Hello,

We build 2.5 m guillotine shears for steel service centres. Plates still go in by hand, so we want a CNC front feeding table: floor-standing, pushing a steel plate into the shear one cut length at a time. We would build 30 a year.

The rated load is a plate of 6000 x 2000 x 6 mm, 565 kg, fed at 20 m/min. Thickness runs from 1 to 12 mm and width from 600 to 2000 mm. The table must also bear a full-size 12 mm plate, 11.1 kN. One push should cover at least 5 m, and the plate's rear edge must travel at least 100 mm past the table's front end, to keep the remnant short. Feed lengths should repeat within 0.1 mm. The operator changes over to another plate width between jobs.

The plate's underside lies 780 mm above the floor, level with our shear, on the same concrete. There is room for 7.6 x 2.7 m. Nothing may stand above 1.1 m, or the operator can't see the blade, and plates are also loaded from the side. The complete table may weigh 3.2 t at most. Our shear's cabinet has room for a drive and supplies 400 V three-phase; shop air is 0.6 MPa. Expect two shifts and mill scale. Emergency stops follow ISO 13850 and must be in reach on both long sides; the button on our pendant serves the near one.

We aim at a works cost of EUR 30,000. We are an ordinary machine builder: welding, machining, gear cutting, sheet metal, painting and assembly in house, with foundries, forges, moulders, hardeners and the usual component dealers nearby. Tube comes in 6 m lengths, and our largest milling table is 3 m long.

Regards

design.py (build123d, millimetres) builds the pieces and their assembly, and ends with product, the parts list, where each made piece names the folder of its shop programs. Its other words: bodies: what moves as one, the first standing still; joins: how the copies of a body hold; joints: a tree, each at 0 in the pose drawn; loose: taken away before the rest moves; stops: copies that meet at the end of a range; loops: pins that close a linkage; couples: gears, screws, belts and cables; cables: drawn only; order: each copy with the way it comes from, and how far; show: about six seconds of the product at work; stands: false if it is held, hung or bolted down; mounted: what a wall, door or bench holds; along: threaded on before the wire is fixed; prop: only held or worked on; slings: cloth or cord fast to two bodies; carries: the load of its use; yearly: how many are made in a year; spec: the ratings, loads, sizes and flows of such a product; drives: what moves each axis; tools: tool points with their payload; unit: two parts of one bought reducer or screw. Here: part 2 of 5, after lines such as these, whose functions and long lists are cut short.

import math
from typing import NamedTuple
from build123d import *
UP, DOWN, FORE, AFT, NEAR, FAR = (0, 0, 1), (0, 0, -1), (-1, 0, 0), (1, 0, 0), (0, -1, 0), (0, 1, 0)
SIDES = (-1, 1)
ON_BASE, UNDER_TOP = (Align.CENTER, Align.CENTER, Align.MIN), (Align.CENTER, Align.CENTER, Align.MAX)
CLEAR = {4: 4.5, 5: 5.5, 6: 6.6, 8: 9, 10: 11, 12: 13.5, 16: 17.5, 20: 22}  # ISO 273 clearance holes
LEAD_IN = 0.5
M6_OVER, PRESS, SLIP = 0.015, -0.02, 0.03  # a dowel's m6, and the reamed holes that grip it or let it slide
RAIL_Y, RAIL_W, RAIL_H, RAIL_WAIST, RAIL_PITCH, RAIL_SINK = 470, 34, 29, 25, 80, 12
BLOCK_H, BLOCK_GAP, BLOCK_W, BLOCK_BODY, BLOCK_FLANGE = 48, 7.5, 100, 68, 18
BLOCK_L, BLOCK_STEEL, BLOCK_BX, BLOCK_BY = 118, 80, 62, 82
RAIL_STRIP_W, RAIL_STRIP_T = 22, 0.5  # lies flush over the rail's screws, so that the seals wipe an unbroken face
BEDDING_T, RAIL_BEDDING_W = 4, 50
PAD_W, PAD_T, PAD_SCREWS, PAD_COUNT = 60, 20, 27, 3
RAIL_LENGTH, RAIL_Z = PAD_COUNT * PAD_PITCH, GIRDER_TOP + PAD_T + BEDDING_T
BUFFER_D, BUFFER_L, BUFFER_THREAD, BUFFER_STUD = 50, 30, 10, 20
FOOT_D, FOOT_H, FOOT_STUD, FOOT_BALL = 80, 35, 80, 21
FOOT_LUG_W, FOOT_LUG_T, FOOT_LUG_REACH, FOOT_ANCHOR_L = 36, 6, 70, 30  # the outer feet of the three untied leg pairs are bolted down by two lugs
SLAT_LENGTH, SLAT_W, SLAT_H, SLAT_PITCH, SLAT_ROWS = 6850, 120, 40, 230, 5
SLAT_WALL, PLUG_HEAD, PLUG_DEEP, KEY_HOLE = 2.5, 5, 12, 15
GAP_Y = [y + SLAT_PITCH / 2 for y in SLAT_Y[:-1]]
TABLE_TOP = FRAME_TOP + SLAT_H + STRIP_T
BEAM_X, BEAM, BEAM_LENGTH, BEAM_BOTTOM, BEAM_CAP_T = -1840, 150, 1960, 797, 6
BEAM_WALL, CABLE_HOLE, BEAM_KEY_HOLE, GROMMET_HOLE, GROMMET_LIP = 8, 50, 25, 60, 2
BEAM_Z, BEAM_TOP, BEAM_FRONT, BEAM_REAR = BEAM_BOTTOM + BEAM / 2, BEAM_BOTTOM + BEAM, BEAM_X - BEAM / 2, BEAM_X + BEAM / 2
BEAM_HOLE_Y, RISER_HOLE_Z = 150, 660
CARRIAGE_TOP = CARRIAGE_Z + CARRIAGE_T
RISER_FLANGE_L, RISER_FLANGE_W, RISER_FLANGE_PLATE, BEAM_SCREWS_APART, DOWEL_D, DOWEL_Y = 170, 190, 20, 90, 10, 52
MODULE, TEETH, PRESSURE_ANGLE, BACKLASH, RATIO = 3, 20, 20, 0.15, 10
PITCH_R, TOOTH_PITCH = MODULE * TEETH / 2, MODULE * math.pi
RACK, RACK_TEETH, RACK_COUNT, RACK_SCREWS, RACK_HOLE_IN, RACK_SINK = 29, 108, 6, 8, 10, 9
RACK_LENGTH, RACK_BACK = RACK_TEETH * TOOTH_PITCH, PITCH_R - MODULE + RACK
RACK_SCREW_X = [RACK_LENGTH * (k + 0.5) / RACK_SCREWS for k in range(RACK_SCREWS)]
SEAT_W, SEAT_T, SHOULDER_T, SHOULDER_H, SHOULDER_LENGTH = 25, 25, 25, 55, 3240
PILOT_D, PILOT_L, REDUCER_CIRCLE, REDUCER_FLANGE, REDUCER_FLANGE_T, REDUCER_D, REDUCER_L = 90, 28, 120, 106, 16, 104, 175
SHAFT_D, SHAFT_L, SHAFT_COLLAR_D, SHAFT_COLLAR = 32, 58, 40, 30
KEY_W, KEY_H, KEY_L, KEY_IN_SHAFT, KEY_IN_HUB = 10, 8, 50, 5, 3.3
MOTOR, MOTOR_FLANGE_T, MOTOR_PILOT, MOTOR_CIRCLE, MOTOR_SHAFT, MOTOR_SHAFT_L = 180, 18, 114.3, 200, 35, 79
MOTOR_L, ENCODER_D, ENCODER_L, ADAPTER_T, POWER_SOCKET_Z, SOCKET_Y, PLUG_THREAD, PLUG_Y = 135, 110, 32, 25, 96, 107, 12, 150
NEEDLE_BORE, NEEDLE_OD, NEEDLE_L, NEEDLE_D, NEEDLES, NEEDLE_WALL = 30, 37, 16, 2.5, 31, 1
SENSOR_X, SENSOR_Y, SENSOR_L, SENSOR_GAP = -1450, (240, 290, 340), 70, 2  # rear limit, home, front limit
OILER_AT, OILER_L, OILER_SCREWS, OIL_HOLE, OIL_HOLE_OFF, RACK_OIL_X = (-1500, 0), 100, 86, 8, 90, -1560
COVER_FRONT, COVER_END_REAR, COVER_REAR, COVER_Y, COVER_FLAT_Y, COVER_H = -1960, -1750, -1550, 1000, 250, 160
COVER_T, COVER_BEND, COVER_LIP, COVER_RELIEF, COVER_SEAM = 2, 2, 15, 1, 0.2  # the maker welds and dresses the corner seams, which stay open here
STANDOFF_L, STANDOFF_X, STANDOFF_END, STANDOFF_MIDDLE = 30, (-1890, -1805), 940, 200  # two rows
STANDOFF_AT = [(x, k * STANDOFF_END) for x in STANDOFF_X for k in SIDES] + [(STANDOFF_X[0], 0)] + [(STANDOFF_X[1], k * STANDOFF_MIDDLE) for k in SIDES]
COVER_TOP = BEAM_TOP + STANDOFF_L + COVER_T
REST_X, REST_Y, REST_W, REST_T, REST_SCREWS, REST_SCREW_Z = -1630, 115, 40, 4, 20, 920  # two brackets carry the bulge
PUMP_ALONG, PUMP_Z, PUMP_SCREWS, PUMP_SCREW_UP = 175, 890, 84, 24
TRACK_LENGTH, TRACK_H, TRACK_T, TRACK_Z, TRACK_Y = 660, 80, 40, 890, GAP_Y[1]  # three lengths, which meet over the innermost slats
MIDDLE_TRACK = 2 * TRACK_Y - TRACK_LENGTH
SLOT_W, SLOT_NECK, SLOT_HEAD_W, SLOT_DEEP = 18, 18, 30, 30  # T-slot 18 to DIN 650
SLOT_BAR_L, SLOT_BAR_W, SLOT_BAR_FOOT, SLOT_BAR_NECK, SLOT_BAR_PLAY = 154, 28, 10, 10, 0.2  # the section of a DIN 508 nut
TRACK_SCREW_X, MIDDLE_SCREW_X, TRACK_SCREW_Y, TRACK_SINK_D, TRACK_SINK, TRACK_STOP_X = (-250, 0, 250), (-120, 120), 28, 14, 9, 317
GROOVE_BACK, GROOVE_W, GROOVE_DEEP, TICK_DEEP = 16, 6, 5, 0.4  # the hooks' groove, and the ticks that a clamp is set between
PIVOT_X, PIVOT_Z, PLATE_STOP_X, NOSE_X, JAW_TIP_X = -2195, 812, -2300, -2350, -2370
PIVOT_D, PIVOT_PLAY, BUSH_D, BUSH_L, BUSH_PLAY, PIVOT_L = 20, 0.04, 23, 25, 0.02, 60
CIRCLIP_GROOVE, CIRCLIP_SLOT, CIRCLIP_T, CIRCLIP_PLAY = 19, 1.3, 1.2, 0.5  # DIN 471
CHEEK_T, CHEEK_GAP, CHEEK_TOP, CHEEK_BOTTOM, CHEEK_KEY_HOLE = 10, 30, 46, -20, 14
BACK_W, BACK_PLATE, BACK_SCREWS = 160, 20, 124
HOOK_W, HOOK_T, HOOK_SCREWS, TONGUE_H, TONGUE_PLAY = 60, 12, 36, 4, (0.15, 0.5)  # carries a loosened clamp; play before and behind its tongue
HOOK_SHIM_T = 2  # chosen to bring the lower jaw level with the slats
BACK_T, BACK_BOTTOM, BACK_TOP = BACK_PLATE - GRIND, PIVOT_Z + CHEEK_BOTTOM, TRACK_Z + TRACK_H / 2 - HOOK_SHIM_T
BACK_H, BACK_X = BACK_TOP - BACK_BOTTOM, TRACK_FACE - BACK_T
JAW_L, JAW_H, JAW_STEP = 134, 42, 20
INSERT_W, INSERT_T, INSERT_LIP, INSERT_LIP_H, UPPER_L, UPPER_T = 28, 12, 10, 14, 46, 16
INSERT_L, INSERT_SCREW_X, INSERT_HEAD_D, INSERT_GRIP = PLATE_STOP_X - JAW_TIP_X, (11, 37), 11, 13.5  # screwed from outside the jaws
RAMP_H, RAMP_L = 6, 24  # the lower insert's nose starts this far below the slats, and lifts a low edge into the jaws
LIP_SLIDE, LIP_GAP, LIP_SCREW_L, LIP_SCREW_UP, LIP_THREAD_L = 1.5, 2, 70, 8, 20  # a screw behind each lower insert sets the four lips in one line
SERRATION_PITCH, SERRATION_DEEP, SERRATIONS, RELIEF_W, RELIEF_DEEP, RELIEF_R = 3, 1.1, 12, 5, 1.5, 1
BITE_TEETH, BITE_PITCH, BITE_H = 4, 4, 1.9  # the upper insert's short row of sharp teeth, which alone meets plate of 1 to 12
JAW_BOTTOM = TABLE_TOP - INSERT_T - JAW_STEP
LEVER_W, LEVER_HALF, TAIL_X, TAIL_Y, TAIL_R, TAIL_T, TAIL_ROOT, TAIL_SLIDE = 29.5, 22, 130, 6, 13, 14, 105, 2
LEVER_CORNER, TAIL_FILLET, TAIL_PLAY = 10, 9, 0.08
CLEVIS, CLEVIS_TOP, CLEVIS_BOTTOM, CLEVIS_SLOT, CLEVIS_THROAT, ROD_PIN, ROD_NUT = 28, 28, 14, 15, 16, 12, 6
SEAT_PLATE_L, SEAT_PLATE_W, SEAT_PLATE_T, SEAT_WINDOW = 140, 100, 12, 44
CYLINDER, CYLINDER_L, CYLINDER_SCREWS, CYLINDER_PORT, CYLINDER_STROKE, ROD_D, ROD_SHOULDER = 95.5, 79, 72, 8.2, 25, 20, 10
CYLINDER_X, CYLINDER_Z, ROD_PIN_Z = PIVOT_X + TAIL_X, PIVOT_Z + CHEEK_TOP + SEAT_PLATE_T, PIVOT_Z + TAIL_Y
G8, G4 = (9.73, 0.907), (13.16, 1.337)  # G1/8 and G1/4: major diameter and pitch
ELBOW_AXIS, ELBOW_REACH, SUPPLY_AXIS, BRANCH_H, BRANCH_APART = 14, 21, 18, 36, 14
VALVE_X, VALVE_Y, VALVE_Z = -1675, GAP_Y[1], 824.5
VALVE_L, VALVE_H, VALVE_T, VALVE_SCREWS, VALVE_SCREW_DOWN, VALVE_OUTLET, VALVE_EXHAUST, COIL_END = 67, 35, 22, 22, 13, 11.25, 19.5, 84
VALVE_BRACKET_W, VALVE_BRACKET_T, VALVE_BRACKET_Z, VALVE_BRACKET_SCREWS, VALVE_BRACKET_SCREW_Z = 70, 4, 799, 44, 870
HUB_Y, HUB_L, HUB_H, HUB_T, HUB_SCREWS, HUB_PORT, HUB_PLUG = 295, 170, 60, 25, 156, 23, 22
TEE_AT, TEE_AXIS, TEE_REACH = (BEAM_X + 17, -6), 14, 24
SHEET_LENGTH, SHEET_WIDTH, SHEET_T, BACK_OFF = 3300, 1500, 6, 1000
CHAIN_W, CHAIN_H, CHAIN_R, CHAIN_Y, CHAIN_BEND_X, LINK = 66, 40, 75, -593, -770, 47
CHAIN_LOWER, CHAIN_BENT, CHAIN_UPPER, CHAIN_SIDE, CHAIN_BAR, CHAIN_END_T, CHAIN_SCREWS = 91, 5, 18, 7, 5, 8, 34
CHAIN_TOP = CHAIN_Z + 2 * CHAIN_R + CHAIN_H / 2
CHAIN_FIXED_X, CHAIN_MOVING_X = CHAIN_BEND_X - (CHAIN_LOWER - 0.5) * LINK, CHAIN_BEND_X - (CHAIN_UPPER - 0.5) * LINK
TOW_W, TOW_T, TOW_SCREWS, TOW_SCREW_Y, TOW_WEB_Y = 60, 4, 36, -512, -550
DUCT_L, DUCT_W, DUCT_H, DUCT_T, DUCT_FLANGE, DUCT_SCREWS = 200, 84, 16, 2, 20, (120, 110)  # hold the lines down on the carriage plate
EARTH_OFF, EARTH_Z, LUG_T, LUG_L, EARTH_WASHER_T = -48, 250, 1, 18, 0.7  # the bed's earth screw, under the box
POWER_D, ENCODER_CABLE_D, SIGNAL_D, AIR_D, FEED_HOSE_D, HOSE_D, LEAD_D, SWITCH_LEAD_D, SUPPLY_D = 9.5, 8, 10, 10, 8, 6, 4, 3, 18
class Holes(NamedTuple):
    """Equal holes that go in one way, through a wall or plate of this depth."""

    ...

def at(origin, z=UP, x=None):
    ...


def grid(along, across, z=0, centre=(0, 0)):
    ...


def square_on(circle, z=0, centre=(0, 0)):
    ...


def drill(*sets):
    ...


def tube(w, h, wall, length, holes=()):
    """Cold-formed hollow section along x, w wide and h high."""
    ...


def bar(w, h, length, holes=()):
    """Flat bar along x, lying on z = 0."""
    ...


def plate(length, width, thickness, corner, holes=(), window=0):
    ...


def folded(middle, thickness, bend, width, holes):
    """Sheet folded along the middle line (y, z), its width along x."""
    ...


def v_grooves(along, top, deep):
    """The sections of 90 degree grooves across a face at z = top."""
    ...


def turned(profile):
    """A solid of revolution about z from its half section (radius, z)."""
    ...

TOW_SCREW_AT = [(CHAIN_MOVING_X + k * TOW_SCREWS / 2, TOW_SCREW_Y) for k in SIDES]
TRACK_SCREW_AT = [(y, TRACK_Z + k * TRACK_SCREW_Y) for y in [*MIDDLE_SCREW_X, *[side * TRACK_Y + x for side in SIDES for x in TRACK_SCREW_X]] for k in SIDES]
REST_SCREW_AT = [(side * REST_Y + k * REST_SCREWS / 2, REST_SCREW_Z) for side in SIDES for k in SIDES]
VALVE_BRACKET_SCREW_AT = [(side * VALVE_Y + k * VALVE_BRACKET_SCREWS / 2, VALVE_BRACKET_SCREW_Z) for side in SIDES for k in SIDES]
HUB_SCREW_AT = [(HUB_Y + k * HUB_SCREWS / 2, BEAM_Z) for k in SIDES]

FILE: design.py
BEAM_SCREW_AT = grid(BEAM_SCREWS_APART, BEAM_SCREWS_APART, 0, (BEAM_X, 0))


def on_beam(places):
    """The beam's own x is the product's y, and its own y points to the shear."""
    return [(y + BEAM_LENGTH / 2, BEAM_X - x, z - BEAM_Z) for x, y, z in places]


BEAM_HOLES = [
    Holes("plain", CABLE_HOLE, BEAM_WALL, UP, on_beam([(BEAM_X, 0, BEAM_BOTTOM)])),
    Holes("plain", CLEAR[16], BEAM_WALL, UP, on_beam([(x, y, BEAM_BOTTOM) for x, y, _ in BEAM_SCREW_AT])),
    Holes("reamed", DOWEL_D + SLIP, BEAM_WALL, UP, on_beam([(BEAM_X, k * DOWEL_Y, BEAM_BOTTOM) for k in SIDES]), DOWEL_D + 2 * LEAD_IN),
    Holes("plain", BEAM_KEY_HOLE, BEAM_WALL, DOWN, on_beam([(x, y, BEAM_TOP) for x, y, _ in BEAM_SCREW_AT])),
    Holes("tapped", 6, BEAM_WALL, DOWN, on_beam([(x, y, BEAM_TOP) for x, y in STANDOFF_AT])),
    Holes("tapped", 16, BEAM_WALL, DOWN, on_beam([(*TEE_AT, BEAM_TOP)]), fine=1),
    Holes("tapped", 8, BEAM_WALL, NEAR, on_beam([(BEAM_FRONT, y, z) for y, z in TRACK_SCREW_AT])),
    Holes("plain", GROMMET_HOLE, BEAM_WALL, FAR, on_beam([(BEAM_REAR, side * BEAM_HOLE_Y, BEAM_Z) for side in SIDES])),
    Holes("plain", BEAM_KEY_HOLE, BEAM_WALL, FAR, on_beam([(BEAM_REAR, HUB_Y, BEAM_Z)])),
    Holes("tapped", 6, BEAM_WALL, FAR, on_beam([(BEAM_REAR, y, z) for y, z in VALVE_BRACKET_SCREW_AT + REST_SCREW_AT + HUB_SCREW_AT])),
]


def make_beam():
    return tube(BEAM, BEAM, BEAM_WALL, BEAM_LENGTH, BEAM_HOLES)


def make_beam_cap():
    return plate(BEAM, BEAM, BEAM_CAP_T, 2 * BEAM_WALL)


TOW_MIDDLE = [(TOW_SCREW_Y + 14, CARRIAGE_TOP + TOW_T / 2), (TOW_WEB_Y, CARRIAGE_TOP + TOW_T / 2), (TOW_WEB_Y, CHAIN_TOP + TOW_T / 2), (CHAIN_Y - CHAIN_W / 2, CHAIN_TOP + TOW_T / 2)]
TOW_HOLES = [
    Holes("plain", CLEAR[6], TOW_T, DOWN, [(x - CHAIN_MOVING_X, y, CARRIAGE_TOP + TOW_T) for x, y in TOW_SCREW_AT]),
    Holes("plain", CLEAR[6], TOW_T, DOWN, [(0, CHAIN_Y + k * CHAIN_SCREWS / 2, CHAIN_TOP + TOW_T) for k in SIDES]),
]


def make_chain_bracket():
    return folded(TOW_MIDDLE, TOW_T, TOW_T, TOW_W, TOW_HOLES)


DUCT_HALF = [((DUCT_W + DUCT_T) / 2, DUCT_H + DUCT_T / 2), ((DUCT_W + DUCT_T) / 2, DUCT_T / 2), (DUCT_W / 2 + DUCT_T + DUCT_FLANGE, DUCT_T / 2)]
DUCT_MIDDLE = [(-y, z) for y, z in reversed(DUCT_HALF)] + DUCT_HALF
DUCT_HOLES = [Holes("plain", CLEAR[6], DUCT_T, DOWN, grid(*DUCT_SCREWS, DUCT_T))]


def make_cable_duct():
    return folded(DUCT_MIDDLE, DUCT_T, DUCT_T, DUCT_L, DUCT_HOLES)


REST_TOP, REST_REACH = COVER_TOP - COVER_T, REST_X - BEAM_REAR
REST_MIDDLE = [(REST_T / 2, REST_SCREW_Z - 12), (REST_T / 2, REST_TOP - REST_T / 2), (REST_REACH + 15, REST_TOP - REST_T / 2)]
REST_HOLES = [
    Holes("plain", CLEAR[6], REST_T, NEAR, [(k * REST_SCREWS / 2, REST_T, REST_SCREW_Z) for k in SIDES]),
    Holes("tapped", 6, REST_T, DOWN, [(0, REST_REACH, REST_TOP)]),
]


def make_cover_rest():
    """Reaches behind the cover's centre of mass, so that the cover lies steady with its screws out."""
    return folded(REST_MIDDLE, REST_T, REST_T, REST_W, REST_HOLES)


VALVE_REACH = VALVE_X - BEAM_REAR
VALVE_BRACKET_MIDDLE = [(VALVE_BRACKET_T / 2, VALVE_BRACKET_SCREW_Z + 12), (VALVE_BRACKET_T / 2, VALVE_BRACKET_Z),
                        (VALVE_REACH - VALVE_BRACKET_T / 2, VALVE_BRACKET_Z), (VALVE_REACH - VALVE_BRACKET_T / 2, VALVE_Z + 10)]
VALVE_BRACKET_HOLES = [
    Holes("plain", CLEAR[6], VALVE_BRACKET_T, NEAR, [(k * VALVE_BRACKET_SCREWS / 2, VALVE_BRACKET_T, VALVE_BRACKET_SCREW_Z) for k in SIDES]),
    Holes("tapped", 4, VALVE_BRACKET_T, NEAR, [(k * VALVE_SCREWS / 2, VALVE_REACH, VALVE_Z - VALVE_SCREW_DOWN) for k in SIDES]),
]


def make_valve_bracket():
    return folded(VALVE_BRACKET_MIDDLE, VALVE_BRACKET_T, VALVE_BRACKET_T, VALVE_BRACKET_W, VALVE_BRACKET_HOLES)


COVER_PLAN = [Vector(x, y) for x, y in [(COVER_FRONT, COVER_Y), (COVER_FRONT, -COVER_Y), (COVER_END_REAR, -COVER_Y),
                                        (COVER_REAR, -COVER_FLAT_Y), (COVER_REAR, COVER_FLAT_Y), (COVER_END_REAR, COVER_Y)]]
COVER_R = COVER_BEND + COVER_T


class Wall(NamedTuple):
    """One folded wall of the cover, hanging from an edge of its flat top."""

    start: Vector
    along: Vector
    out: Vector
    length: float
    over: tuple  # how far it runs past that edge's two ends, to close the corners
    height: float


def cover_walls():
    count = len(COVER_PLAN)
    ways = [(COVER_PLAN[(k + 1) % count] - COVER_PLAN[k]).normalized() for k in range(count)]
    mitres = [math.tan(math.radians(ways[k - 1].get_angle(ways[k])) / 2) for k in range(count)]
    walls = []
    for k, along in enumerate(ways):
        out, ends = Vector(along.Y, -along.X), (mitres[k], mitres[(k + 1) % count])
        length = (COVER_PLAN[(k + 1) % count] - COVER_PLAN[k]).length - COVER_R * sum(ends)
        start = COVER_PLAN[k] - out * COVER_R + along * COVER_R * ends[0]
        walls.append(Wall(start, along, out, length, tuple(COVER_BEND * m - COVER_SEAM for m in ends), COVER_H if k else COVER_LIP))
    return walls


PUMP_WALL = cover_walls()[2]
PUMP_PLACE = at(PUMP_WALL.start + PUMP_WALL.along * PUMP_ALONG + PUMP_WALL.out * COVER_R + Vector(0, 0, PUMP_Z), UP, PUMP_WALL.out)
PUMP_OUTLET_UP, PUMP_OUTLET_HOLE = 8, 14


def on_pump(out, along, up):
    return tuple((PUMP_PLACE * Pos(out, along, up)).position)


COVER_SCREW_AT = STANDOFF_AT + [(REST_X, side * REST_Y) for side in SIDES]
COVER_TOP_HOLES = [Holes("plain", CLEAR[6], COVER_T, DOWN, [(x, y, 0) for x, y in COVER_SCREW_AT])]
COVER_PUMP_HOLES = [
    Holes("plain", CLEAR[6], COVER_T, tuple(-PUMP_WALL.out), [on_pump(0, k * PUMP_SCREWS / 2, PUMP_SCREW_UP - COVER_TOP) for k in SIDES]),
    Holes("plain", PUMP_OUTLET_HOLE, COVER_T, tuple(-PUMP_WALL.out), [on_pump(0, 0, PUMP_OUTLET_UP - COVER_TOP)]),
]


def make_cover():
    """The red hood over beam and servo: a flat top at z = 0, five walls, and a lip above the clamps."""
    walls = cover_walls()
    with BuildPart() as part:
        with BuildSketch():
            Polygon(*[wall.start for wall in walls], align=None)
        extrude(amount=-COVER_T)
        for wall in walls:
            with BuildSketch(Plane(wall.start + wall.along * COVER_RELIEF - Vector(0, 0, COVER_R), x_dir=wall.out, z_dir=-wall.along)):
                Circle(COVER_R)
                Circle(COVER_BEND, mode=Mode.SUBTRACT)
                Rectangle(COVER_R, COVER_R, align=Align.MIN, mode=Mode.INTERSECT)
            extrude(amount=wall.length - 2 * COVER_RELIEF, dir=wall.along)
            with Locations(at(wall.start - wall.along * wall.over[0] + wall.out * COVER_BEND - Vector(0, 0, wall.height), UP, wall.out)):
                Box(COVER_T, wall.length + sum(wall.over), wall.height - COVER_R, align=Align.MIN)
        drill(*COVER_TOP_HOLES, *COVER_PUMP_HOLES)
    return part.part


# ================================================================ Clamps
TRACK_STOP_HOLES = Holes("blind", 8, 15, DOWN, [(k * TRACK_STOP_X, TRACK_SCREW_Y, TRACK_T) for k in SIDES])
TRACK_TICK_X = sorted(y - TRACK_Y + k * BACK_W / 2 for y in GAP_Y[:3] for k in SIDES)
MIDDLE_TICK_X = [k * BACK_W / 2 for k in SIDES]


def track_screws(along):
    return [(x, k * TRACK_SCREW_Y, TRACK_T) for x in along for k in SIDES]


def track(length, screw_x, tick_x, holes=()):
    """A back plate that stands between two ticks has its jaw in the middle of a gap. The upper edge, +y, is grooved for the hooks."""
    with BuildPart() as part:
        Box(length, TRACK_H, TRACK_T, align=ON_BASE)
        with Locations((0, 0, TRACK_T - SLOT_DEEP)):
            Box(length, SLOT_W, SLOT_DEEP, align=ON_BASE, mode=Mode.SUBTRACT)
            Box(length, SLOT_HEAD_W, SLOT_DEEP - SLOT_NECK, align=ON_BASE, mode=Mode.SUBTRACT)
        chamfer(part.edges().filter_by(Axis.X).group_by(Axis.Z)[-1].filter_by_position(Axis.Y, -SLOT_W, SLOT_W), LEAD_IN)
        with Locations((0, TRACK_H / 2, TRACK_T - GROOVE_BACK)):
            Box(length, 2 * GROOVE_DEEP, GROOVE_W, align=UNDER_TOP, mode=Mode.SUBTRACT)
        extrude(v_grooves(tick_x, TRACK_T, TICK_DEEP), amount=TRACK_H, both=True, mode=Mode.SUBTRACT)
        with Locations(*track_screws(screw_x)):
            CounterBoreHole(CLEAR[8] / 2, TRACK_SINK_D / 2, TRACK_SINK)
        drill(*holes)
    return part.part


def make_clamp_track():
    return track(TRACK_LENGTH, TRACK_SCREW_X, TRACK_TICK_X, [TRACK_STOP_HOLES])


def make_middle_track():
    return track(MIDDLE_TRACK, MIDDLE_SCREW_X, MIDDLE_TICK_X)


SLOT_BAR_HOLES = [Holes("tapped", 16, SLOT_BAR_FOOT + SLOT_BAR_NECK, DOWN, [(k * BACK_SCREWS / 2, 0, SLOT_BAR_NECK) for k in SIDES])]


def make_slot_bar():
    """A T-nut for both screws of a clamp; z = 0 is the face that bears under the slot's lips."""
    with BuildPart() as part:
        Box(SLOT_BAR_L, SLOT_BAR_W, SLOT_BAR_FOOT, align=UNDER_TOP)
        Box(SLOT_BAR_L, SLOT_W - SLOT_BAR_PLAY, SLOT_BAR_NECK, align=ON_BASE)
        drill(*SLOT_BAR_HOLES)
    return part.part


CHEEK_HOLES = [Holes("reamed", PIVOT_D, CHEEK_T, DOWN, [(0, 0, CHEEK_T)], PIVOT_D + 2 * LEAD_IN)]


def make_cheek():
    """Side of a clamp's body. Only its chin, which carries the lower jaw, dips between the slats."""
    front, rear, chin = PLATE_STOP_X + INSERT_LIP - PIVOT_X, BACK_X - PIVOT_X, JAW_BOTTOM - PIVOT_Z
    heel = JAW_TIP_X + JAW_L - PIVOT_X
    with BuildPart() as part:
        with BuildSketch() as outline:
            Polygon((front, chin), (heel, chin), (heel, CHEEK_BOTTOM), (rear, CHEEK_BOTTOM), (rear, CHEEK_TOP), (-CHEEK_TOP, CHEEK_TOP), (front, -CHEEK_T), align=None)
            fillet(outline.vertices().filter_by_position(Axis.X, front - 1, 0), CHEEK_T / 2)
            with Locations((TAIL_X, TAIL_Y)):
                Circle(CHEEK_KEY_HOLE / 2, mode=Mode.SUBTRACT)  # the rod's pin is pressed in through here
        extrude(amount=CHEEK_T)
        drill(*CHEEK_HOLES)
    return part.part


LOWER_SCREW_X, JAW_SEAT_L = [NOSE_X - JAW_TIP_X + x for x in INSERT_SCREW_X], INSERT_L + INSERT_LIP + LIP_GAP
LIP_SCREW_Z = JAW_STEP + LIP_SCREW_UP
JAW_HOLES = [
    Holes("seat", CLEAR[8], JAW_L - JAW_SEAT_L - LIP_THREAD_L, FORE, [(JAW_L, 0, LIP_SCREW_Z)]),
    Holes("tapped", 8, LIP_THREAD_L, FORE, [(JAW_SEAT_L + LIP_THREAD_L, 0, LIP_SCREW_Z)]),
]


def make_lower_jaw():
    """The insert's screws stand in slots, and the lip screw comes through the step behind it."""
    with BuildPart() as part:
        Box(JAW_L, CHEEK_GAP, JAW_H, align=(Align.MIN, Align.CENTER, Align.MIN))
        drill(*JAW_HOLES)
        with Locations((0, 0, JAW_STEP)):
            Box(JAW_SEAT_L, CHEEK_GAP, JAW_H, align=(Align.MIN, Align.CENTER, Align.MIN), mode=Mode.SUBTRACT)
        for width, deep in ((CLEAR[6], JAW_STEP), (INSERT_HEAD_D, JAW_STEP - INSERT_GRIP)):
            with BuildSketch():
                with Locations(*[(x, 0) for x in LOWER_SCREW_X]):
                    SlotCenterToCenter(2 * LIP_SLIDE, width)
            extrude(amount=deep, mode=Mode.SUBTRACT)
    return part.part


SEAT_PLATE_HOLES = [Holes("tapped", 8, SEAT_PLATE_T, DOWN, grid(CYLINDER_SCREWS, CYLINDER_SCREWS, SEAT_PLATE_T))]


def make_cylinder_seat():
    with BuildPart() as part:
        with BuildSketch() as outline:
            with Locations((BACK_X - CYLINDER_X, 0)):
                Rectangle(SEAT_PLATE_L, SEAT_PLATE_W, align=(Align.MAX, Align.CENTER))
            fillet(outline.vertices().group_by(Axis.X)[0], 10)
            Circle(SEAT_WINDOW / 2, mode=Mode.SUBTRACT)
        extrude(amount=SEAT_PLATE_T)
        drill(*SEAT_PLATE_HOLES)
    return part.part


BACK_Z = BACK_BOTTOM + BACK_H / 2
BACK_HOLES = [
    Holes("plain", CLEAR[16], BACK_T, DOWN, [(k * BACK_SCREWS / 2, TRACK_Z - BACK_Z, BACK_T) for k in SIDES]),
    Holes("blind", 6, 14, NEAR, [(k * HOOK_SCREWS / 2, BACK_H / 2, BACK_T / 2) for k in SIDES]),
]


def back_outline(stock=0):
    with BuildSketch() as outline:
        with Locations((0, -BACK_H / 2)):
            Rectangle(BACK_W, BACK_H + stock, align=(Align.CENTER, Align.MIN))
        fillet(outline.vertices().group_by(Axis.Y)[0], 5)
    return outline.sketch


def make_back_plate():
    """Its face on the track, z = 0, and the hook's seat on its upper edge are milled after welding."""
    with BuildPart() as part:
        extrude(back_outline(), amount=BACK_T)
        drill(*BACK_HOLES)
    return part.part


TONGUE_X, HOOK_L = BACK_T + GROOVE_BACK + TONGUE_PLAY[0], BACK_T + GROOVE_BACK + GROOVE_W - TONGUE_PLAY[1]


def hook_holes(thickness):
    return Holes("plain", CLEAR[6], thickness, DOWN, [(BACK_T / 2, k * HOOK_SCREWS / 2, thickness) for k in SIDES])


def make_clamp_hook():
    """Lies on the track's upper edge, z = 0, with its tongue in the groove: a loosened clamp neither sinks nor tips."""
    with BuildPart() as part:
        with BuildSketch(Plane.XZ):
            Rectangle(HOOK_L, HOOK_T, align=Align.MIN)
            with Locations((TONGUE_X, -TONGUE_H)):
                Rectangle(HOOK_L - TONGUE_X, TONGUE_H, align=Align.MIN)
        extrude(amount=HOOK_W / 2, both=True)
        drill(hook_holes(HOOK_T))
    return part.part


def make_hook_shim():
    with BuildPart() as part:
        with BuildSketch():
            RectangleRounded(BACK_T, HOOK_W, 1, align=(Align.MIN, Align.CENTER))
        extrude(amount=HOOK_SHIM_T)
        drill(hook_holes(HOOK_SHIM_T))
    return part.part


LEVER_TIP, LEVER_SOLE = NOSE_X - PIVOT_X, TABLE_TOP + SHEET_T + UPPER_T - PIVOT_Z
LEVER_HOLES = [
    Holes("plain", CLEAR[6], LEVER_HALF - LEVER_SOLE, FAR, [(LEVER_TIP + x, LEVER_SOLE, 0) for x in INSERT_SCREW_X]),
    Holes("seat", INSERT_HEAD_D, LEVER_HALF - LEVER_SOLE - INSERT_GRIP, NEAR, [(LEVER_TIP + x, LEVER_HALF, 0) for x in INSERT_SCREW_X]),
]


def lever_outline():
    end = TAIL_X + TAIL_SLIDE + TAIL_R
    with BuildSketch() as outline:
        Polygon((LEVER_TIP, LEVER_SOLE), (-60, LEVER_SOLE), (-LEVER_HALF, -LEVER_HALF), (LEVER_HALF, -LEVER_HALF), (TAIL_ROOT, TAIL_Y - TAIL_R), (end, TAIL_Y - TAIL_R),
                (end, TAIL_Y + TAIL_R), (TAIL_ROOT, TAIL_Y + TAIL_R), (LEVER_HALF, LEVER_HALF), (-LEVER_HALF, LEVER_HALF), (LEVER_TIP, LEVER_SOLE + LEVER_HALF + 2), align=None)
        fillet(outline.vertices().sort_by_distance((LEVER_TIP, LEVER_SOLE))[1:], LEVER_CORNER)
    return outline.sketch


def make_jaw_lever():
    """The upper jaw, 1:1 about its pivot. The cylinder pulls its slotted tail up."""
    with BuildPart() as part:
        extrude(lever_outline(), amount=LEVER_W / 2, both=True)
        with BuildSketch(Plane.XZ):
            with Locations(*[(TAIL_ROOT, k * (LEVER_W + TAIL_T) / 2) for k in SIDES]):
                RectangleRounded(TAIL_X, LEVER_W, TAIL_FILLET, align=(Align.MIN, Align.CENTER))
        extrude(amount=LEVER_HALF, both=True, mode=Mode.SUBTRACT)
        with BuildSketch():
            with Locations((TAIL_X, TAIL_Y)):
                SlotCenterToCenter(2 * TAIL_SLIDE, ROD_PIN + TAIL_PLAY)
        extrude(amount=LEVER_W, both=True, mode=Mode.SUBTRACT)
        with Locations((0, 0, LEVER_W / 2)):
            CounterSinkHole(BUSH_D / 2, BUSH_D / 2 + LEAD_IN, counter_sink_angle=90)
        drill(*LEVER_HOLES)
    return part.part


SERRATION_X = [RAMP_L + SERRATION_PITCH * (k + 1) for k in range(SERRATIONS)]
BITE_X = [sum(INSERT_SCREW_X) / 2 + BITE_PITCH * (k - BITE_TEETH / 2) for k in range(BITE_TEETH + 1)]  # the roots of the teeth
LOWER_INSERT_HOLES = Holes("tapped", 6, INSERT_T, DOWN, [(x, 0, INSERT_T) for x in LOWER_SCREW_X])
UPPER_INSERT_HOLES = Holes("tapped", 6, UPPER_T - BITE_H, DOWN, [(x, 0, UPPER_T - BITE_H) for x in INSERT_SCREW_X])


def make_lower_insert():
    """A ramp, flat-topped serrations that the plate slides over, and the hard lip that its rear edge stops against."""
    end, top = INSERT_L + INSERT_LIP, INSERT_T + INSERT_LIP_H
    with BuildPart() as part:
        with BuildSketch(Plane.XZ):
            Polygon((0, 0), (end, 0), (end, top), (INSERT_L, top), (INSERT_L, INSERT_T), (RAMP_L, INSERT_T), (0, INSERT_T - RAMP_H), align=None)
            with Locations((INSERT_L - RELIEF_W, INSERT_T - RELIEF_DEEP)):
                RectangleRounded(RELIEF_W, INSERT_LIP_H, RELIEF_R, align=Align.MIN, mode=Mode.SUBTRACT)
        extrude(amount=INSERT_W / 2, both=True)
        extrude(v_grooves(SERRATION_X, INSERT_T, SERRATION_DEEP), amount=INSERT_W, both=True, mode=Mode.SUBTRACT)
        drill(LOWER_INSERT_HOLES)
    return part.part


def make_upper_insert():
    with BuildPart() as part:
        with BuildSketch(Plane.XZ):
            Rectangle(UPPER_L, UPPER_T - BITE_H, align=Align.MIN)
            with Locations(*[(x, UPPER_T - BITE_H) for x in BITE_X[:-1]]):
                Trapezoid(BITE_PITCH, BITE_H, 45, align=Align.MIN)
        extrude(amount=INSERT_W / 2, both=True)
        drill(UPPER_INSERT_HOLES)
    return part.part


CIRCLIP_Z = CHEEK_GAP / 2 + CHEEK_T + CIRCLIP_PLAY


def make_pivot_pin():
    r, groove = (PIVOT_D - PIVOT_PLAY) / 2, CIRCLIP_GROOVE / 2
    half = [(r, CIRCLIP_Z), (groove, CIRCLIP_Z), (groove, CIRCLIP_Z + CIRCLIP_SLOT), (r, CIRCLIP_Z + CIRCLIP_SLOT), (r, PIVOT_L / 2 - 1), (r - 1, PIVOT_L / 2), (0, PIVOT_L / 2)]
    return turned([(x, -z) for x, z in reversed(half)] + half)


CLEVIS_HOLES = [
    Holes("tapped", 12, CLEVIS_TOP - CLEVIS_THROAT, DOWN, [(0, 0, CLEVIS_TOP)]),
    Holes("reamed", ROD_PIN + PRESS, CLEVIS, FAR, [(0, -CLEVIS / 2, 0)], ROD_PIN + 2 * LEAD_IN),
]


def make_rod_clevis():
    with BuildPart() as part:
        with Locations((0, 0, CLEVIS_TOP)):
            Box(CLEVIS, CLEVIS, CLEVIS_TOP + CLEVIS_BOTTOM, align=UNDER_TOP)
        with Locations((0, 0, CLEVIS_THROAT)):
            Box(CLEVIS, CLEVIS_SLOT, CLEVIS_THROAT + CLEVIS_BOTTOM, align=UNDER_TOP, mode=Mode.SUBTRACT)
        drill(*CLEVIS_HOLES)
    return part.part


# ================================================================ Bought parts
SOCKET_HEAD = {4: (7, 3), 6: (10, 5), 8: (13, 6), 10: (16, 8), 12: (18, 10), 16: (24, 14)}  # ISO 4762: head, key
SUNK_HEAD = {5: (11.2, 3.1, 3), 6: (13.44, 3.72, 4), 10: (22.4, 6.2, 6)}  # ISO 10642: head, its height, key
HEXAGON = {6: (10, 4, 5.2), 8: (13, 5.3, 6.8), 10: (16, 6.4, 8.4), 12: (18, 7.5, 6), 16: (24, 10, 8), 20: (30, 12.5, 18), 24: (36, 15, 21.5)}  # across flats, bolt head, nut (M12, M16 thin)
WASHER = {12: (13, 24, 2.5), 20: (21, 37, 3)}  # ISO 7089


def hexagon(across, z=0):
    with BuildSketch(Plane.XY.offset(z)) as section:
        RegularPolygon(across / 2, 6, major_radius=False)
    return section.sketch


def peg(d, length, start=(0, 0, 0), way=UP, mode=Mode.ADD):
    """A round boss on the part being built, or with Mode.SUBTRACT a bore."""
    with Locations(at(start, way)):
        Cylinder(d / 2, length, align=ON_BASE, mode=mode)


def bore(d, length, start=(0, 0, 0), way=UP):
    peg(d, length, start, way, Mode.SUBTRACT)


def make_socket_screw(d, length):
    head, key = SOCKET_HEAD[d]
    with BuildPart() as part:
        peg(head, d)
        peg(d, length, way=DOWN)
        extrude(hexagon(key, d), amount=-0.55 * d, mode=Mode.SUBTRACT)
    return part.part


def make_sunk_screw(d, length):
    head, height, key = SUNK_HEAD[d]
    with BuildPart() as part:
        Cone(d / 2, head / 2, height, align=UNDER_TOP)
        peg(d, length, way=DOWN)
        extrude(hexagon(key), amount=-0.6 * height, mode=Mode.SUBTRACT)
    return part.part


def make_button_screw(length):
    """ISO 7380 M6."""
    with BuildPart() as part:
        peg(10.5, 3.3)
        fillet(part.faces().sort_by(Axis.Z)[-1].edges(), 2.7)
        peg(6, length, way=DOWN)
        extrude(hexagon(4, 3.3), amount=-2.1, mode=Mode.SUBTRACT)
    return part.part


def make_hexagon_bolt(d, length):
    with BuildPart() as part:
        extrude(hexagon(HEXAGON[d][0]), amount=HEXAGON[d][1])
        peg(d, length, way=DOWN)
    return part.part


def make_nut(d):
    with BuildPart() as part:
        extrude(hexagon(HEXAGON[d][0]), amount=HEXAGON[d][2])
        Hole(d / 2)
    return part.part


def make_ring(inside, outside, height):
    return turned([(inside / 2, 0), (outside / 2, 0), (outside / 2, height), (inside / 2, height)])


def make_stud(d, length):
    return turned([(0, 0), (d / 2, 0), (d / 2, 0.6 - length), (d / 2 - 0.6, -length), (0, -length)])


def make_dowel(d, length):
    r = (d + M6_OVER) / 2
    return turned([(0, 0), (r - 0.5, 0), (r, 1), (r, length - 1), (r - 0.5, length), (0, length)])


def make_key():
    with BuildPart() as part:
        with BuildSketch():
            SlotOverall(KEY_L, KEY_W)
        extrude(amount=KEY_H)
    return part.part


def make_circlip():
    inner = CIRCLIP_GROOVE / 2
    with BuildPart() as part:
        with BuildSketch():
            with Locations((0, 0.5)):
                Circle(inner + 2.1)
            with Locations((0, -inner - 0.6)):
                RectangleRounded(11.6, 6, 1.5)
            Circle(inner, mode=Mode.SUBTRACT)
            Rectangle(3.6, 2 * inner, align=(Align.CENTER, Align.MAX), mode=Mode.SUBTRACT)
            with Locations((-3.8, -inner - 1.4), (3.8, -inner - 1.4)):
                Circle(1, mode=Mode.SUBTRACT)
        extrude(amount=CIRCLIP_T)
    return part.part


def make_standoff():
    with BuildPart() as part:
        extrude(hexagon(10), amount=STANDOFF_L)
        peg(6, 10, way=DOWN)
        bore(6, 12, (0, 0, STANDOFF_L), DOWN)
    return part.part


FOOT_BALL_Z = 3 + FOOT_BALL / 2 - FOOT_H


def make_foot_stud():
    with BuildPart() as part:
        peg(16, FOOT_STUD)
        extrude(hexagon(24), amount=-9)
        peg(12, -FOOT_BALL_Z, way=DOWN)
        with Locations((0, 0, FOOT_BALL_Z)):
            Sphere(FOOT_BALL / 2)
    return part.part


def make_foot_base():
    top = FOOT_BALL_Z + 5
    with BuildPart() as part:
        add(turned([(0, -FOOT_H), (FOOT_D / 2, -FOOT_H), (FOOT_D / 2, 5.2 - FOOT_H), (18, top - 4), (15, top), (0, top)]))
        with Locations((0, 0, FOOT_BALL_Z)):
            Sphere(FOOT_BALL / 2 + 0.1, mode=Mode.SUBTRACT)
    return part.part


def make_anchored_base():
    """A steel foot whose ball is captive. Its two lugs lie opposite each other along x, so that a pull on the ball doesn't tilt it."""
    with BuildPart() as part:
        add(make_foot_base())
        with BuildSketch(Plane.XY.offset(-FOOT_H)):
            SlotCenterPoint(((FOOT_D / 2 + FOOT_LUG_REACH) / 2, 0), (FOOT_LUG_REACH, 0), FOOT_LUG_W)
            with Locations((FOOT_LUG_REACH, 0)):
                Circle(CLEAR[10] / 2, mode=Mode.SUBTRACT)
            mirror(about=Plane.YZ)
        extrude(amount=FOOT_LUG_T)
    return part.part


def make_slat_plug():
    with BuildPart() as part:
        with BuildSketch():
            RectangleRounded(SLAT_W, SLAT_H, 2 * SLAT_WALL)
        extrude(amount=PLUG_HEAD)
        with BuildSketch():
            RectangleRounded(SLAT_W - 2 * SLAT_WALL, SLAT_H - 2 * SLAT_WALL, SLAT_WALL)
            RectangleRounded(SLAT_W - 4 * SLAT_WALL, SLAT_H - 4 * SLAT_WALL, 1, mode=Mode.SUBTRACT)
        extrude(amount=-PLUG_DEEP)
    return part.part

def make_grommet():
    """Its groove takes a tube's wall, from z = 0 down."""
    hole, bore, rim = GROMMET_HOLE / 2, CABLE_HOLE / 2, GROMMET_HOLE / 2 + GROMMET_LIP
    half = [(bore, GROMMET_LIP), (rim, GROMMET_LIP), (rim, 0), (hole, 0)]
    return turned(half + [(r, -BEAM_WALL - z) for r, z in reversed(half)])


def make_earth_lug():
    with BuildPart() as part:
        with BuildSketch():
            Circle(5.5)
            Rectangle(6, LUG_L / 2, align=(Align.CENTER, Align.MIN))
        extrude(amount=LUG_T)
        peg(5.5, LUG_L - 8, (0, 8, 3), FAR)
        bore(LEAD_D + 0.1, 8, (0, LUG_L, 3), NEAR)
        bore(6.4, LUG_T)
    return part.part


def make_buffer():
    with BuildPart() as part:
        peg(BUFFER_D, BUFFER_L)
        fillet(part.faces().sort_by(Axis.Z)[-1].edges(), 5)
        peg(BUFFER_THREAD, BUFFER_STUD, way=DOWN)
    return part.part


def rail_section(play):
    w, waist, h = RAIL_W / 2 + play, RAIL_WAIST / 2 + play, RAIL_H
    half = [(w, -play), (w, 0.45 * h), (waist, 0.58 * h), (waist, 0.68 * h), (w, 0.8 * h), (w, 0.95 * h + play), (w - 0.05 * h, h + play)]
    with BuildSketch(Plane.YZ) as section:
        Polygon(*half, *[(-y, z) for y, z in reversed(half)], align=None)
    return section.sketch


RAIL_SCREW_X = [RAIL_PITCH * (k + 0.5) - RAIL_LENGTH / 2 for k in range(PAD_COUNT * PAD_SCREWS)]


def make_rail():
    with BuildPart() as part:
        extrude(rail_section(0), amount=RAIL_LENGTH / 2, both=True)
        with Locations(*[(x, 0, RAIL_H) for x in RAIL_SCREW_X]):
            CounterBoreHole(CLEAR[8] / 2, 7, RAIL_SINK, RAIL_H)
        with Locations((0, 0, RAIL_H)):
            Box(RAIL_LENGTH, RAIL_STRIP_W, RAIL_STRIP_T, align=UNDER_TOP, mode=Mode.SUBTRACT)
    return part.part


def make_rail_strip():
    return bar(RAIL_STRIP_W, RAIL_STRIP_T, RAIL_LENGTH)


def make_rail_bedding():
    """Cast between foam dams, round waxed studs that keep the screws' holes open."""
    return bar(RAIL_BEDDING_W, BEDDING_T, RAIL_LENGTH, [Holes("plain", CLEAR[8], BEDDING_T, DOWN, [(RAIL_LENGTH / 2 + x, 0, BEDDING_T) for x in RAIL_SCREW_X])])


def make_rack_bedding():
    """Under the rack and behind it; y = 0 is the shoulder's face."""
    with BuildPart() as part:
        with BuildSketch(Plane.YZ):
            Rectangle(SEAT_W, BEDDING_T, align=(Align.MAX, Align.MIN))
            Rectangle(BEDDING_T, SHOULDER_H - SEAT_T, align=(Align.MAX, Align.MIN))
        extrude(amount=RACK_COUNT * RACK_LENGTH)
        drill(Holes("plain", CLEAR[8], BEDDING_T, DOWN, [(RACK_LENGTH * k + x, -BEDDING_T - RACK_HOLE_IN, BEDDING_T) for k in range(RACK_COUNT) for x in RACK_SCREW_X]))
    return part.part


def make_track_bedding():
    return plate(2 * TRACK_Y + TRACK_LENGTH, TRACK_H, BEDDING_T, 2, [Holes("plain", CLEAR[8], BEDDING_T, DOWN, [(y, z - TRACK_Z, BEDDING_T) for y, z in TRACK_SCREW_AT])])


BLOCK_NIPPLE_Z = 38


def make_guide_block():
    with BuildPart() as part:
        with Locations((0, 0, BLOCK_H)):
            Box(BLOCK_STEEL, BLOCK_BODY, BLOCK_H - BLOCK_GAP, align=UNDER_TOP)
            Box(BLOCK_STEEL, BLOCK_W, BLOCK_FLANGE, align=UNDER_TOP)
        with Locations((0, 0, BLOCK_GAP)):
            Box(BLOCK_L, BLOCK_BODY - 2, BLOCK_H - BLOCK_GAP - 2, align=ON_BASE)  # end caps with double seals and steel scrapers
        peg(9, 8, (BLOCK_L / 2, 0, BLOCK_NIPPLE_Z), AFT)  # oil port
        bore(4.2, 6, (BLOCK_L / 2 + 8, 0, BLOCK_NIPPLE_Z), FORE)
        extrude(rail_section(0.05), amount=BLOCK_L, both=True, mode=Mode.SUBTRACT)
        with Locations(*grid(BLOCK_BX, BLOCK_BY, BLOCK_H)):
            Hole(5, BLOCK_FLANGE)
    return part.part


def make_rack():
    """The pitch line is y = 0 and the teeth face -y. The six butted lengths are drawn as one"""
    lean, back, length = math.tan(math.radians(PRESSURE_ANGLE)), RACK - MODULE, RACK_COUNT * RACK_LENGTH
    tip, root = TOOTH_PITCH / 4 - MODULE * lean, TOOTH_PITCH / 4 + 1.25 * MODULE * lean
    tooth = [(-root, 1.25 * MODULE), (-tip, -MODULE), (tip, -MODULE), (root, 1.25 * MODULE)]
    teeth = [(TOOTH_PITCH * (k + 0.5) + x, y) for k in range(RACK_COUNT * RACK_TEETH) for x, y in tooth]
    with BuildPart() as part:
        with BuildSketch():
            Polygon((0, back), (0, 1.25 * MODULE), *teeth, (length, 1.25 * MODULE), (length, back), align=None)
        extrude(amount=RACK)
        with Locations(*[(RACK_LENGTH * k + x, back - RACK_HOLE_IN, RACK) for k in range(RACK_COUNT) for x in RACK_SCREW_X]):
            CounterBoreHole(CLEAR[8] / 2, 7, RACK_SINK, RACK)
    return part.part


INPUT_Z, INPUT_D, OUTPUT_TOP = 60, 44, 59.5  # the reducer's input shaft and planet carrier
COLLAR_D, COLLAR_L, COLLAR_Z, COLLAR_SCREW_X, COLLAR_SEAT = 74, 24, 151, 25, 9  # the collar that clamps the motor's shaft


def make_reducer_housing():
    """z = 0 is the flange's seating face."""
    with BuildPart() as part:
        with BuildSketch():
            RectangleRounded(REDUCER_FLANGE, REDUCER_FLANGE, 10)
        extrude(amount=REDUCER_FLANGE_T)
        peg(PILOT_D - 0.04, PILOT_L, way=DOWN)
        peg(REDUCER_D, REDUCER_L)
        with Locations((0, 0, REDUCER_L - ADAPTER_T)):
            Cone(REDUCER_D / 2, MOTOR / 2 - 15, 30, align=UNDER_TOP)
        with BuildSketch(Plane.XY.offset(REDUCER_L)):
            RectangleRounded(MOTOR, MOTOR, 12)
        extrude(amount=-ADAPTER_T)
        bore(MOTOR_PILOT, 5, (0, 0, REDUCER_L), DOWN)
        bore(INPUT_D + 0.1, REDUCER_L - INPUT_Z + 0.5, (0, 0, REDUCER_L), DOWN)
        bore(COLLAR_D + 8, REDUCER_L - COLLAR_Z + COLLAR_L / 2 + 2, (0, 0, REDUCER_L), DOWN)
        bore(15, MOTOR / 2, (COLLAR_SCREW_X, 0, COLLAR_Z), FAR)  # for the collar's screw and its key
        bore(70.1, OUTPUT_TOP + 0.2, (0, 0, -0.1))
        bore(SHAFT_COLLAR_D + 0.1, PILOT_L, way=DOWN)
        for x, y, _ in square_on(REDUCER_CIRCLE):
            bore(CLEAR[8], REDUCER_FLANGE_T, (x, y, 0))
            bore(14, REDUCER_L, (x, y, REDUCER_FLANGE_T))  # the screws and their key go down through the adapter
        with Locations(*square_on(MOTOR_CIRCLE, REDUCER_L)):
            Hole(6, ADAPTER_T)
    return part.part


KEY_Z = -SHAFT_COLLAR - SHAFT_L / 2


def make_reducer_output():
    with BuildPart() as part:
        peg(70, OUTPUT_TOP)
        peg(SHAFT_COLLAR_D, SHAFT_COLLAR, way=DOWN)
        peg(SHAFT_D - 0.02, SHAFT_COLLAR + SHAFT_L, way=DOWN)
        chamfer(part.faces().sort_by(Axis.Z)[0].edges(), 1)
        bore(12, 28, (0, 0, -SHAFT_COLLAR - SHAFT_L))
        with BuildSketch(Plane((SHAFT_D / 2 - KEY_IN_SHAFT, 0, KEY_Z), x_dir=UP, z_dir=AFT)):
            SlotOverall(KEY_L, KEY_W)
        extrude(amount=KEY_H, mode=Mode.SUBTRACT)
    return part.part


def make_reducer_input():
    with BuildPart() as part:
        peg(INPUT_D, COLLAR_Z - INPUT_Z, (0, 0, INPUT_Z))
        peg(COLLAR_D, COLLAR_L, (0, 0, COLLAR_Z - COLLAR_L / 2))
        bore(MOTOR_SHAFT, MOTOR_SHAFT_L + 2, (0, 0, REDUCER_L), DOWN)
        with Locations((0, 0, REDUCER_L)):
            Box(COLLAR_D, 2, MOTOR_SHAFT_L, align=(Align.MIN, Align.CENTER, Align.MAX), mode=Mode.SUBTRACT)
        bore(14, COLLAR_D, (COLLAR_SCREW_X, COLLAR_SEAT, COLLAR_Z), FAR)
        bore(CLEAR[8], COLLAR_SEAT, (COLLAR_SCREW_X, 0, COLLAR_Z), FAR)
        bore(8, COLLAR_D, (COLLAR_SCREW_X, 0, COLLAR_Z), NEAR)
    return part.part


def make_needle_cup():
    with BuildPart() as part:
        Cylinder(NEEDLE_OD / 2, NEEDLE_L)
        fillet(part.edges().filter_by(GeomType.CIRCLE), 0.8 * NEEDLE_WALL)
        Cylinder(NEEDLE_OD / 2 - NEEDLE_WALL, NEEDLE_L - 2 * NEEDLE_WALL, mode=Mode.SUBTRACT)
        Hole(NEEDLE_BORE / 2 + 0.2 * NEEDLE_D)
    return part.part


def make_needle_cage():
    middle, room = (NEEDLE_BORE + NEEDLE_D) / 2, NEEDLE_L - 2 * NEEDLE_WALL
    with BuildPart() as part:
        Cylinder(middle + 0.25 * NEEDLE_D, room - 0.2)
        Hole(middle - 0.2 * NEEDLE_D)
        with PolarLocations(middle, NEEDLES):
            Cylinder(NEEDLE_D / 2 - 0.01, room - 1.6)
    return part.part


ROTOR_D, ROTOR_Z, ROTOR_L = 100, 25, 90
ENCODER_SOCKET_Z = MOTOR_L + ENCODER_L / 2


def make_servo_stator():
    with BuildPart() as part:
        with BuildSketch():
            RectangleRounded(MOTOR, MOTOR, 12)
        extrude(amount=MOTOR_FLANGE_T)
        with BuildSketch():
            Rectangle(MOTOR, MOTOR)
            Rectangle(MOTOR - 6, MOTOR - 6, rotation=45, mode=Mode.INTERSECT)
        extrude(amount=MOTOR_L)
        peg(MOTOR_PILOT - 0.04, 3.2, way=DOWN)
        peg(28, SOCKET_Y - MOTOR / 2, (0, -MOTOR / 2, POWER_SOCKET_Z), NEAR)
        bore(MOTOR_SHAFT + 0.1, MOTOR_L + 4, (0, 0, MOTOR_L), DOWN)
        bore(ROTOR_D + 2, ROTOR_L + 0.2, (0, 0, ROTOR_Z - 0.1))
        with Locations(*square_on(MOTOR_CIRCLE)):
            Hole(CLEAR[12] / 2, MOTOR_FLANGE_T)
    return part.part


def make_servo_rotor():
    with BuildPart() as part:
        peg(MOTOR_SHAFT, MOTOR_SHAFT_L + MOTOR_L + 10, (0, 0, -MOTOR_SHAFT_L))
        chamfer(part.faces().sort_by(Axis.Z)[0].edges(), 1)
        peg(ROTOR_D, ROTOR_L, (0, 0, ROTOR_Z))
    return part.part


def make_servo_encoder():
    with BuildPart() as part:
        peg(ENCODER_D, ENCODER_L, (0, 0, MOTOR_L))
        fillet(part.faces().sort_by(Axis.Z)[-1].edges(), 4)
        peg(16, SOCKET_Y, (0, 0, ENCODER_SOCKET_Z), NEAR)
        bore(MOTOR_SHAFT + 1, 11, (0, 0, MOTOR_L))
    return part.part


ANGLE_PLUG_REACH, ANGLE_PLUG_AXIS = 45, PLUG_Y - SOCKET_Y + PLUG_THREAD


def make_angle_plug(thread, cable):
    """Keyed right-angle plug. Its ring screws onto the socket from z = 0 up; the cable leaves toward +x."""
    with BuildPart() as part:
        peg(thread + 8, 20)
        peg(thread + 2, ANGLE_PLUG_AXIS + cable / 2 + 7)
        peg(cable + 10, ANGLE_PLUG_REACH, (0, 0, ANGLE_PLUG_AXIS), AFT)
        bore(thread, PLUG_THREAD)
        bore(cable + 0.2, 15, (ANGLE_PLUG_REACH, 0, ANGLE_PLUG_AXIS), FORE)
    return part.part


def make_sensor():
    with BuildPart() as part:
        peg(12, SENSOR_L)
        bore(4.2, 5, (0, 0, SENSOR_L), DOWN)
    return part.part


SWITCH_W, SWITCH_DEEP, SWITCH_L, SWITCH_Z = 5.2, 4.5, 24, 30


def make_cylinder_body():
    """z = 0 is the front face and the rod comes out below it; the ports face +x."""
    with BuildPart() as part:
        with BuildSketch():
            RectangleRounded(CYLINDER, CYLINDER, 9.5)
            with Locations(*[(0, k * CYLINDER / 2) for k in SIDES]):
                Rectangle(SWITCH_W, 2 * SWITCH_DEEP, mode=Mode.SUBTRACT)  # grooves for switches
            with GridLocations(CYLINDER_SCREWS, CYLINDER_SCREWS, 2, 2):
                Circle(4.25, mode=Mode.SUBTRACT)
        extrude(amount=CYLINDER_L)
        bore(ROD_D + 0.1, CYLINDER_L - 2 * CYLINDER_PORT)
        for z in (CYLINDER_PORT, CYLINDER_L - CYLINDER_PORT):
            bore(G8[0], 7.5, (CYLINDER / 2, 0, z), FORE)
    return part.part


def make_cylinder_rod():
    with BuildPart() as part:
        peg(ROD_D, ROD_SHOULDER + CYLINDER_L - 2 * CYLINDER_PORT)
        with Locations(*[(k * 13.5, 0, 0) for k in SIDES]):
            Box(10, ROD_D, ROD_SHOULDER - 1, align=ON_BASE, mode=Mode.SUBTRACT)  # spanner flats
        bore(12, 20)
    return part.part


def make_jaw_switch():
    with BuildPart() as part:
        Box(SWITCH_W, SWITCH_DEEP, SWITCH_L, align=ON_BASE)
        bore(3.1, 3, (0, 0, SWITCH_L), DOWN)
    return part.part


def make_elbow(thread, hose, axis):
    """Push-in elbow: it seats on z = 0 and the hose comes in from +x."""
    with BuildPart() as part:
        extrude(hexagon(round(thread[0]) + 3), amount=5)
        peg(thread[0], 6, way=DOWN)
        peg(hose + 7, axis + hose / 2 + 3.5)
        peg(hose + 6, ELBOW_REACH, (0, 0, axis), AFT)
        bore(hose + 0.2, ELBOW_REACH, (ELBOW_REACH, 0, axis), FORE)
        bore(hose - 2, axis + 6, (0, 0, -6))
    return part.part


def make_branch():
    """Push-in Y: one thread, two 6 mm hoses."""
    with BuildPart() as part:
        extrude(hexagon(16), amount=8)
        peg(G4[0], 7, way=DOWN)
        with BuildSketch(Plane.XY.offset(8)):
            SlotCenterToCenter(BRANCH_APART, 12)
        extrude(amount=BRANCH_H - 8)
        bore(9, 27, (0, 0, -7))
        for k in SIDES:
            bore(6.2, 18, (k * BRANCH_APART / 2, 0, BRANCH_H), DOWN)
    return part.part


def make_tee():
    """Bulkhead tee: a 10 mm hose from below, 8 mm hoses to both sides."""
    with BuildPart() as part:
        extrude(hexagon(19), amount=5)
        peg(16, 18, way=DOWN)
        peg(15, TEE_AXIS + 8)
        peg(14, 2 * TEE_REACH, (0, -TEE_REACH, TEE_AXIS), FAR)
        bore(10.2, 18 + TEE_AXIS, (0, 0, -18))
        bore(8.2, 2 * TEE_REACH, (0, -TEE_REACH, TEE_AXIS), FAR)
    return part.part


def make_silencer():
    with BuildPart() as part:
        extrude(hexagon(12), amount=4)
        peg(G8[0], 6, way=DOWN)
        with Locations((0, 0, 4)):
            Cone(5.5, 4, 20, align=ON_BASE)
    return part.part


def make_valve_body():
    """Lies on z = 0 with its spool along x, outlets at +y, supply and exhausts at -y."""
    with BuildPart() as part:
        Box(VALVE_L, VALVE_H, VALVE_T, align=ON_BASE)
        fillet(part.edges().filter_by(Axis.X), 1)
        bore(G4[0], 10, (0, -VALVE_H / 2, VALVE_T / 2), FAR)
        for k in SIDES:
            bore(G4[0], 10, (k * VALVE_OUTLET, VALVE_H / 2, VALVE_T / 2), NEAR)
            bore(G8[0], 10, (k * VALVE_EXHAUST, -VALVE_H / 2, VALVE_T / 2), FAR)
            bore(4.3, VALVE_T, (k * VALVE_SCREWS / 2, -VALVE_SCREW_DOWN, 0))
    return part.part


COIL_LEAD_UP = 31


def make_valve_coil():
    """Pilot block, coil and plug; x = 0 is the face against the valve."""
    reach = COIL_END - VALVE_L / 2
    with BuildPart() as part:
        Box(43, VALVE_H - 1, VALVE_T - 1, align=(Align.MIN, Align.CENTER, Align.CENTER))
        with Locations((29, 29.5, 0)):
            Box(28, 26, VALVE_T - 2)
        peg(15, 5, (43, 0, 0), AFT)
        peg(15, 10, (reach, COIL_LEAD_UP, 0), FORE)
        bore(4.2, 8, (reach, COIL_LEAD_UP, 0), FORE)
    return part.part


HUB_PORTS = [(HUB_PORT * (k - 2.5), row * 14) for row in SIDES for k in range(6)]


def make_sensor_hub():
    """Twelve M12 ports with their plugs; the trunk cable enters from behind."""
    with BuildPart() as part:
        with BuildSketch():
            RectangleRounded(HUB_L, HUB_H, 8)
        extrude(amount=HUB_T)
        with Locations(*[(x, y, HUB_T) for x, y in HUB_PORTS]):
            Cylinder(7.5, HUB_PLUG, align=ON_BASE)
        with Locations(*[(x, y, HUB_T + HUB_PLUG) for x, y in HUB_PORTS]):
            Hole(2.1, 6)
        with Locations(*[(k * HUB_SCREWS / 2, 0, HUB_T) for k in SIDES]):
            Hole(CLEAR[6] / 2)
        bore(10.2, 12)
    return part.part


OILER_H, OILER_OUTLETS = 20, [13 * k for k in range(-2, 3)]


def make_oil_divider():
    with BuildPart() as part:
        Box(OILER_H, OILER_L, OILER_H, align=ON_BASE)
        for y in OILER_OUTLETS:
            peg(9, 10, (OILER_H / 2, y, OILER_H / 2), AFT)
            bore(4.2, 16, (OILER_H / 2 + 10, y, OILER_H / 2), FORE)
        bore(4.2, 2 * OILER_OUTLETS[-1], (0, OILER_OUTLETS[0], OILER_H / 2), FAR)
        bore(4.2, OILER_H / 2, (-OILER_H / 2, 0, OILER_H / 2), AFT)
        for k in SIDES:
            bore(CLEAR[6], OILER_H, (0, k * OILER_SCREWS / 2, 0))
    return part.part


PUMP_LUG_T, PUMP_DEEP, PUMP_W = 6, 66, 76


def make_oil_pump():
    """Head and lever of the hand pump; x = 0 is its mounting face, z = 0 the tank's rim."""
    with BuildPart() as part:
        Box(PUMP_DEEP, PUMP_W, 14, align=(Align.MIN, Align.CENTER, Align.MIN))
        Box(PUMP_LUG_T, PUMP_SCREWS + 16, PUMP_SCREW_UP + 10, align=(Align.MIN, Align.CENTER, Align.MIN))
        peg(28, 30, (40, 8, 0))
        with BuildSketch(Plane((PUMP_DEEP / 2 + 1, 0, 0))):
            RectangleRounded(PUMP_DEEP - 9, PUMP_W - 9, 7.5)  # spigot of the tank
        extrude(amount=-6)
        peg(20, 50, (40, 8, 0), DOWN)
        with BuildSketch(Plane.YZ.offset(40)):
            with BuildLine():
                FilletPolyline((32, 10), (32, 30), (-85, 72), radius=8)
            trace(line_width=10)
        extrude(amount=9, both=True)
        peg(10, 14, (0, 0, PUMP_OUTLET_UP), FORE)
        bore(4.2, 10, (-14, 0, PUMP_OUTLET_UP), AFT)
        for k in SIDES:
            bore(CLEAR[6], PUMP_LUG_T, (0, k * PUMP_SCREWS / 2, PUMP_SCREW_UP), AFT)
    return part.part


def make_oil_tank():
    with BuildPart() as part:
        with BuildSketch(Plane((PUMP_DEEP / 2 + 1, 0, 0))):
            RectangleRounded(PUMP_DEEP - 4, PUMP_W - 4, 10)
        extrude(amount=-62)
        offset(amount=-2.5, openings=part.faces().sort_by(Axis.Z)[-1])
    return part.part


def chain_place(links):
    """The spot so many links from the fixed end, in the plane of the loop; its y points out of the loop."""
    if links <= CHAIN_LOWER:
        return Location(((links - CHAIN_LOWER) * LINK, 0), 180)
    turn = min((links - CHAIN_LOWER) / CHAIN_BENT, 1) * math.pi
    back = max(links - CHAIN_LOWER - CHAIN_BENT, 0) * LINK
    return Location((CHAIN_R * math.sin(turn) - back, CHAIN_R * (1 - math.cos(turn))), 180 + math.degrees(turn))


CHAIN_LINKS = CHAIN_LOWER + CHAIN_BENT + CHAIN_UPPER
END_HOLES = Holes("tapped", 6, CHAIN_END_T, UP, [(0, k * CHAIN_SCREWS / 2, 0) for k in SIDES])


def make_chain_end():
    """The bracket in the last link: its z = 0 lies on the tray, or under the carriage's bracket."""
    with BuildPart() as part:
        Box(LINK - 10, CHAIN_W - 2 * CHAIN_SIDE, CHAIN_END_T, align=ON_BASE)
        drill(END_HOLES)
    return part.part
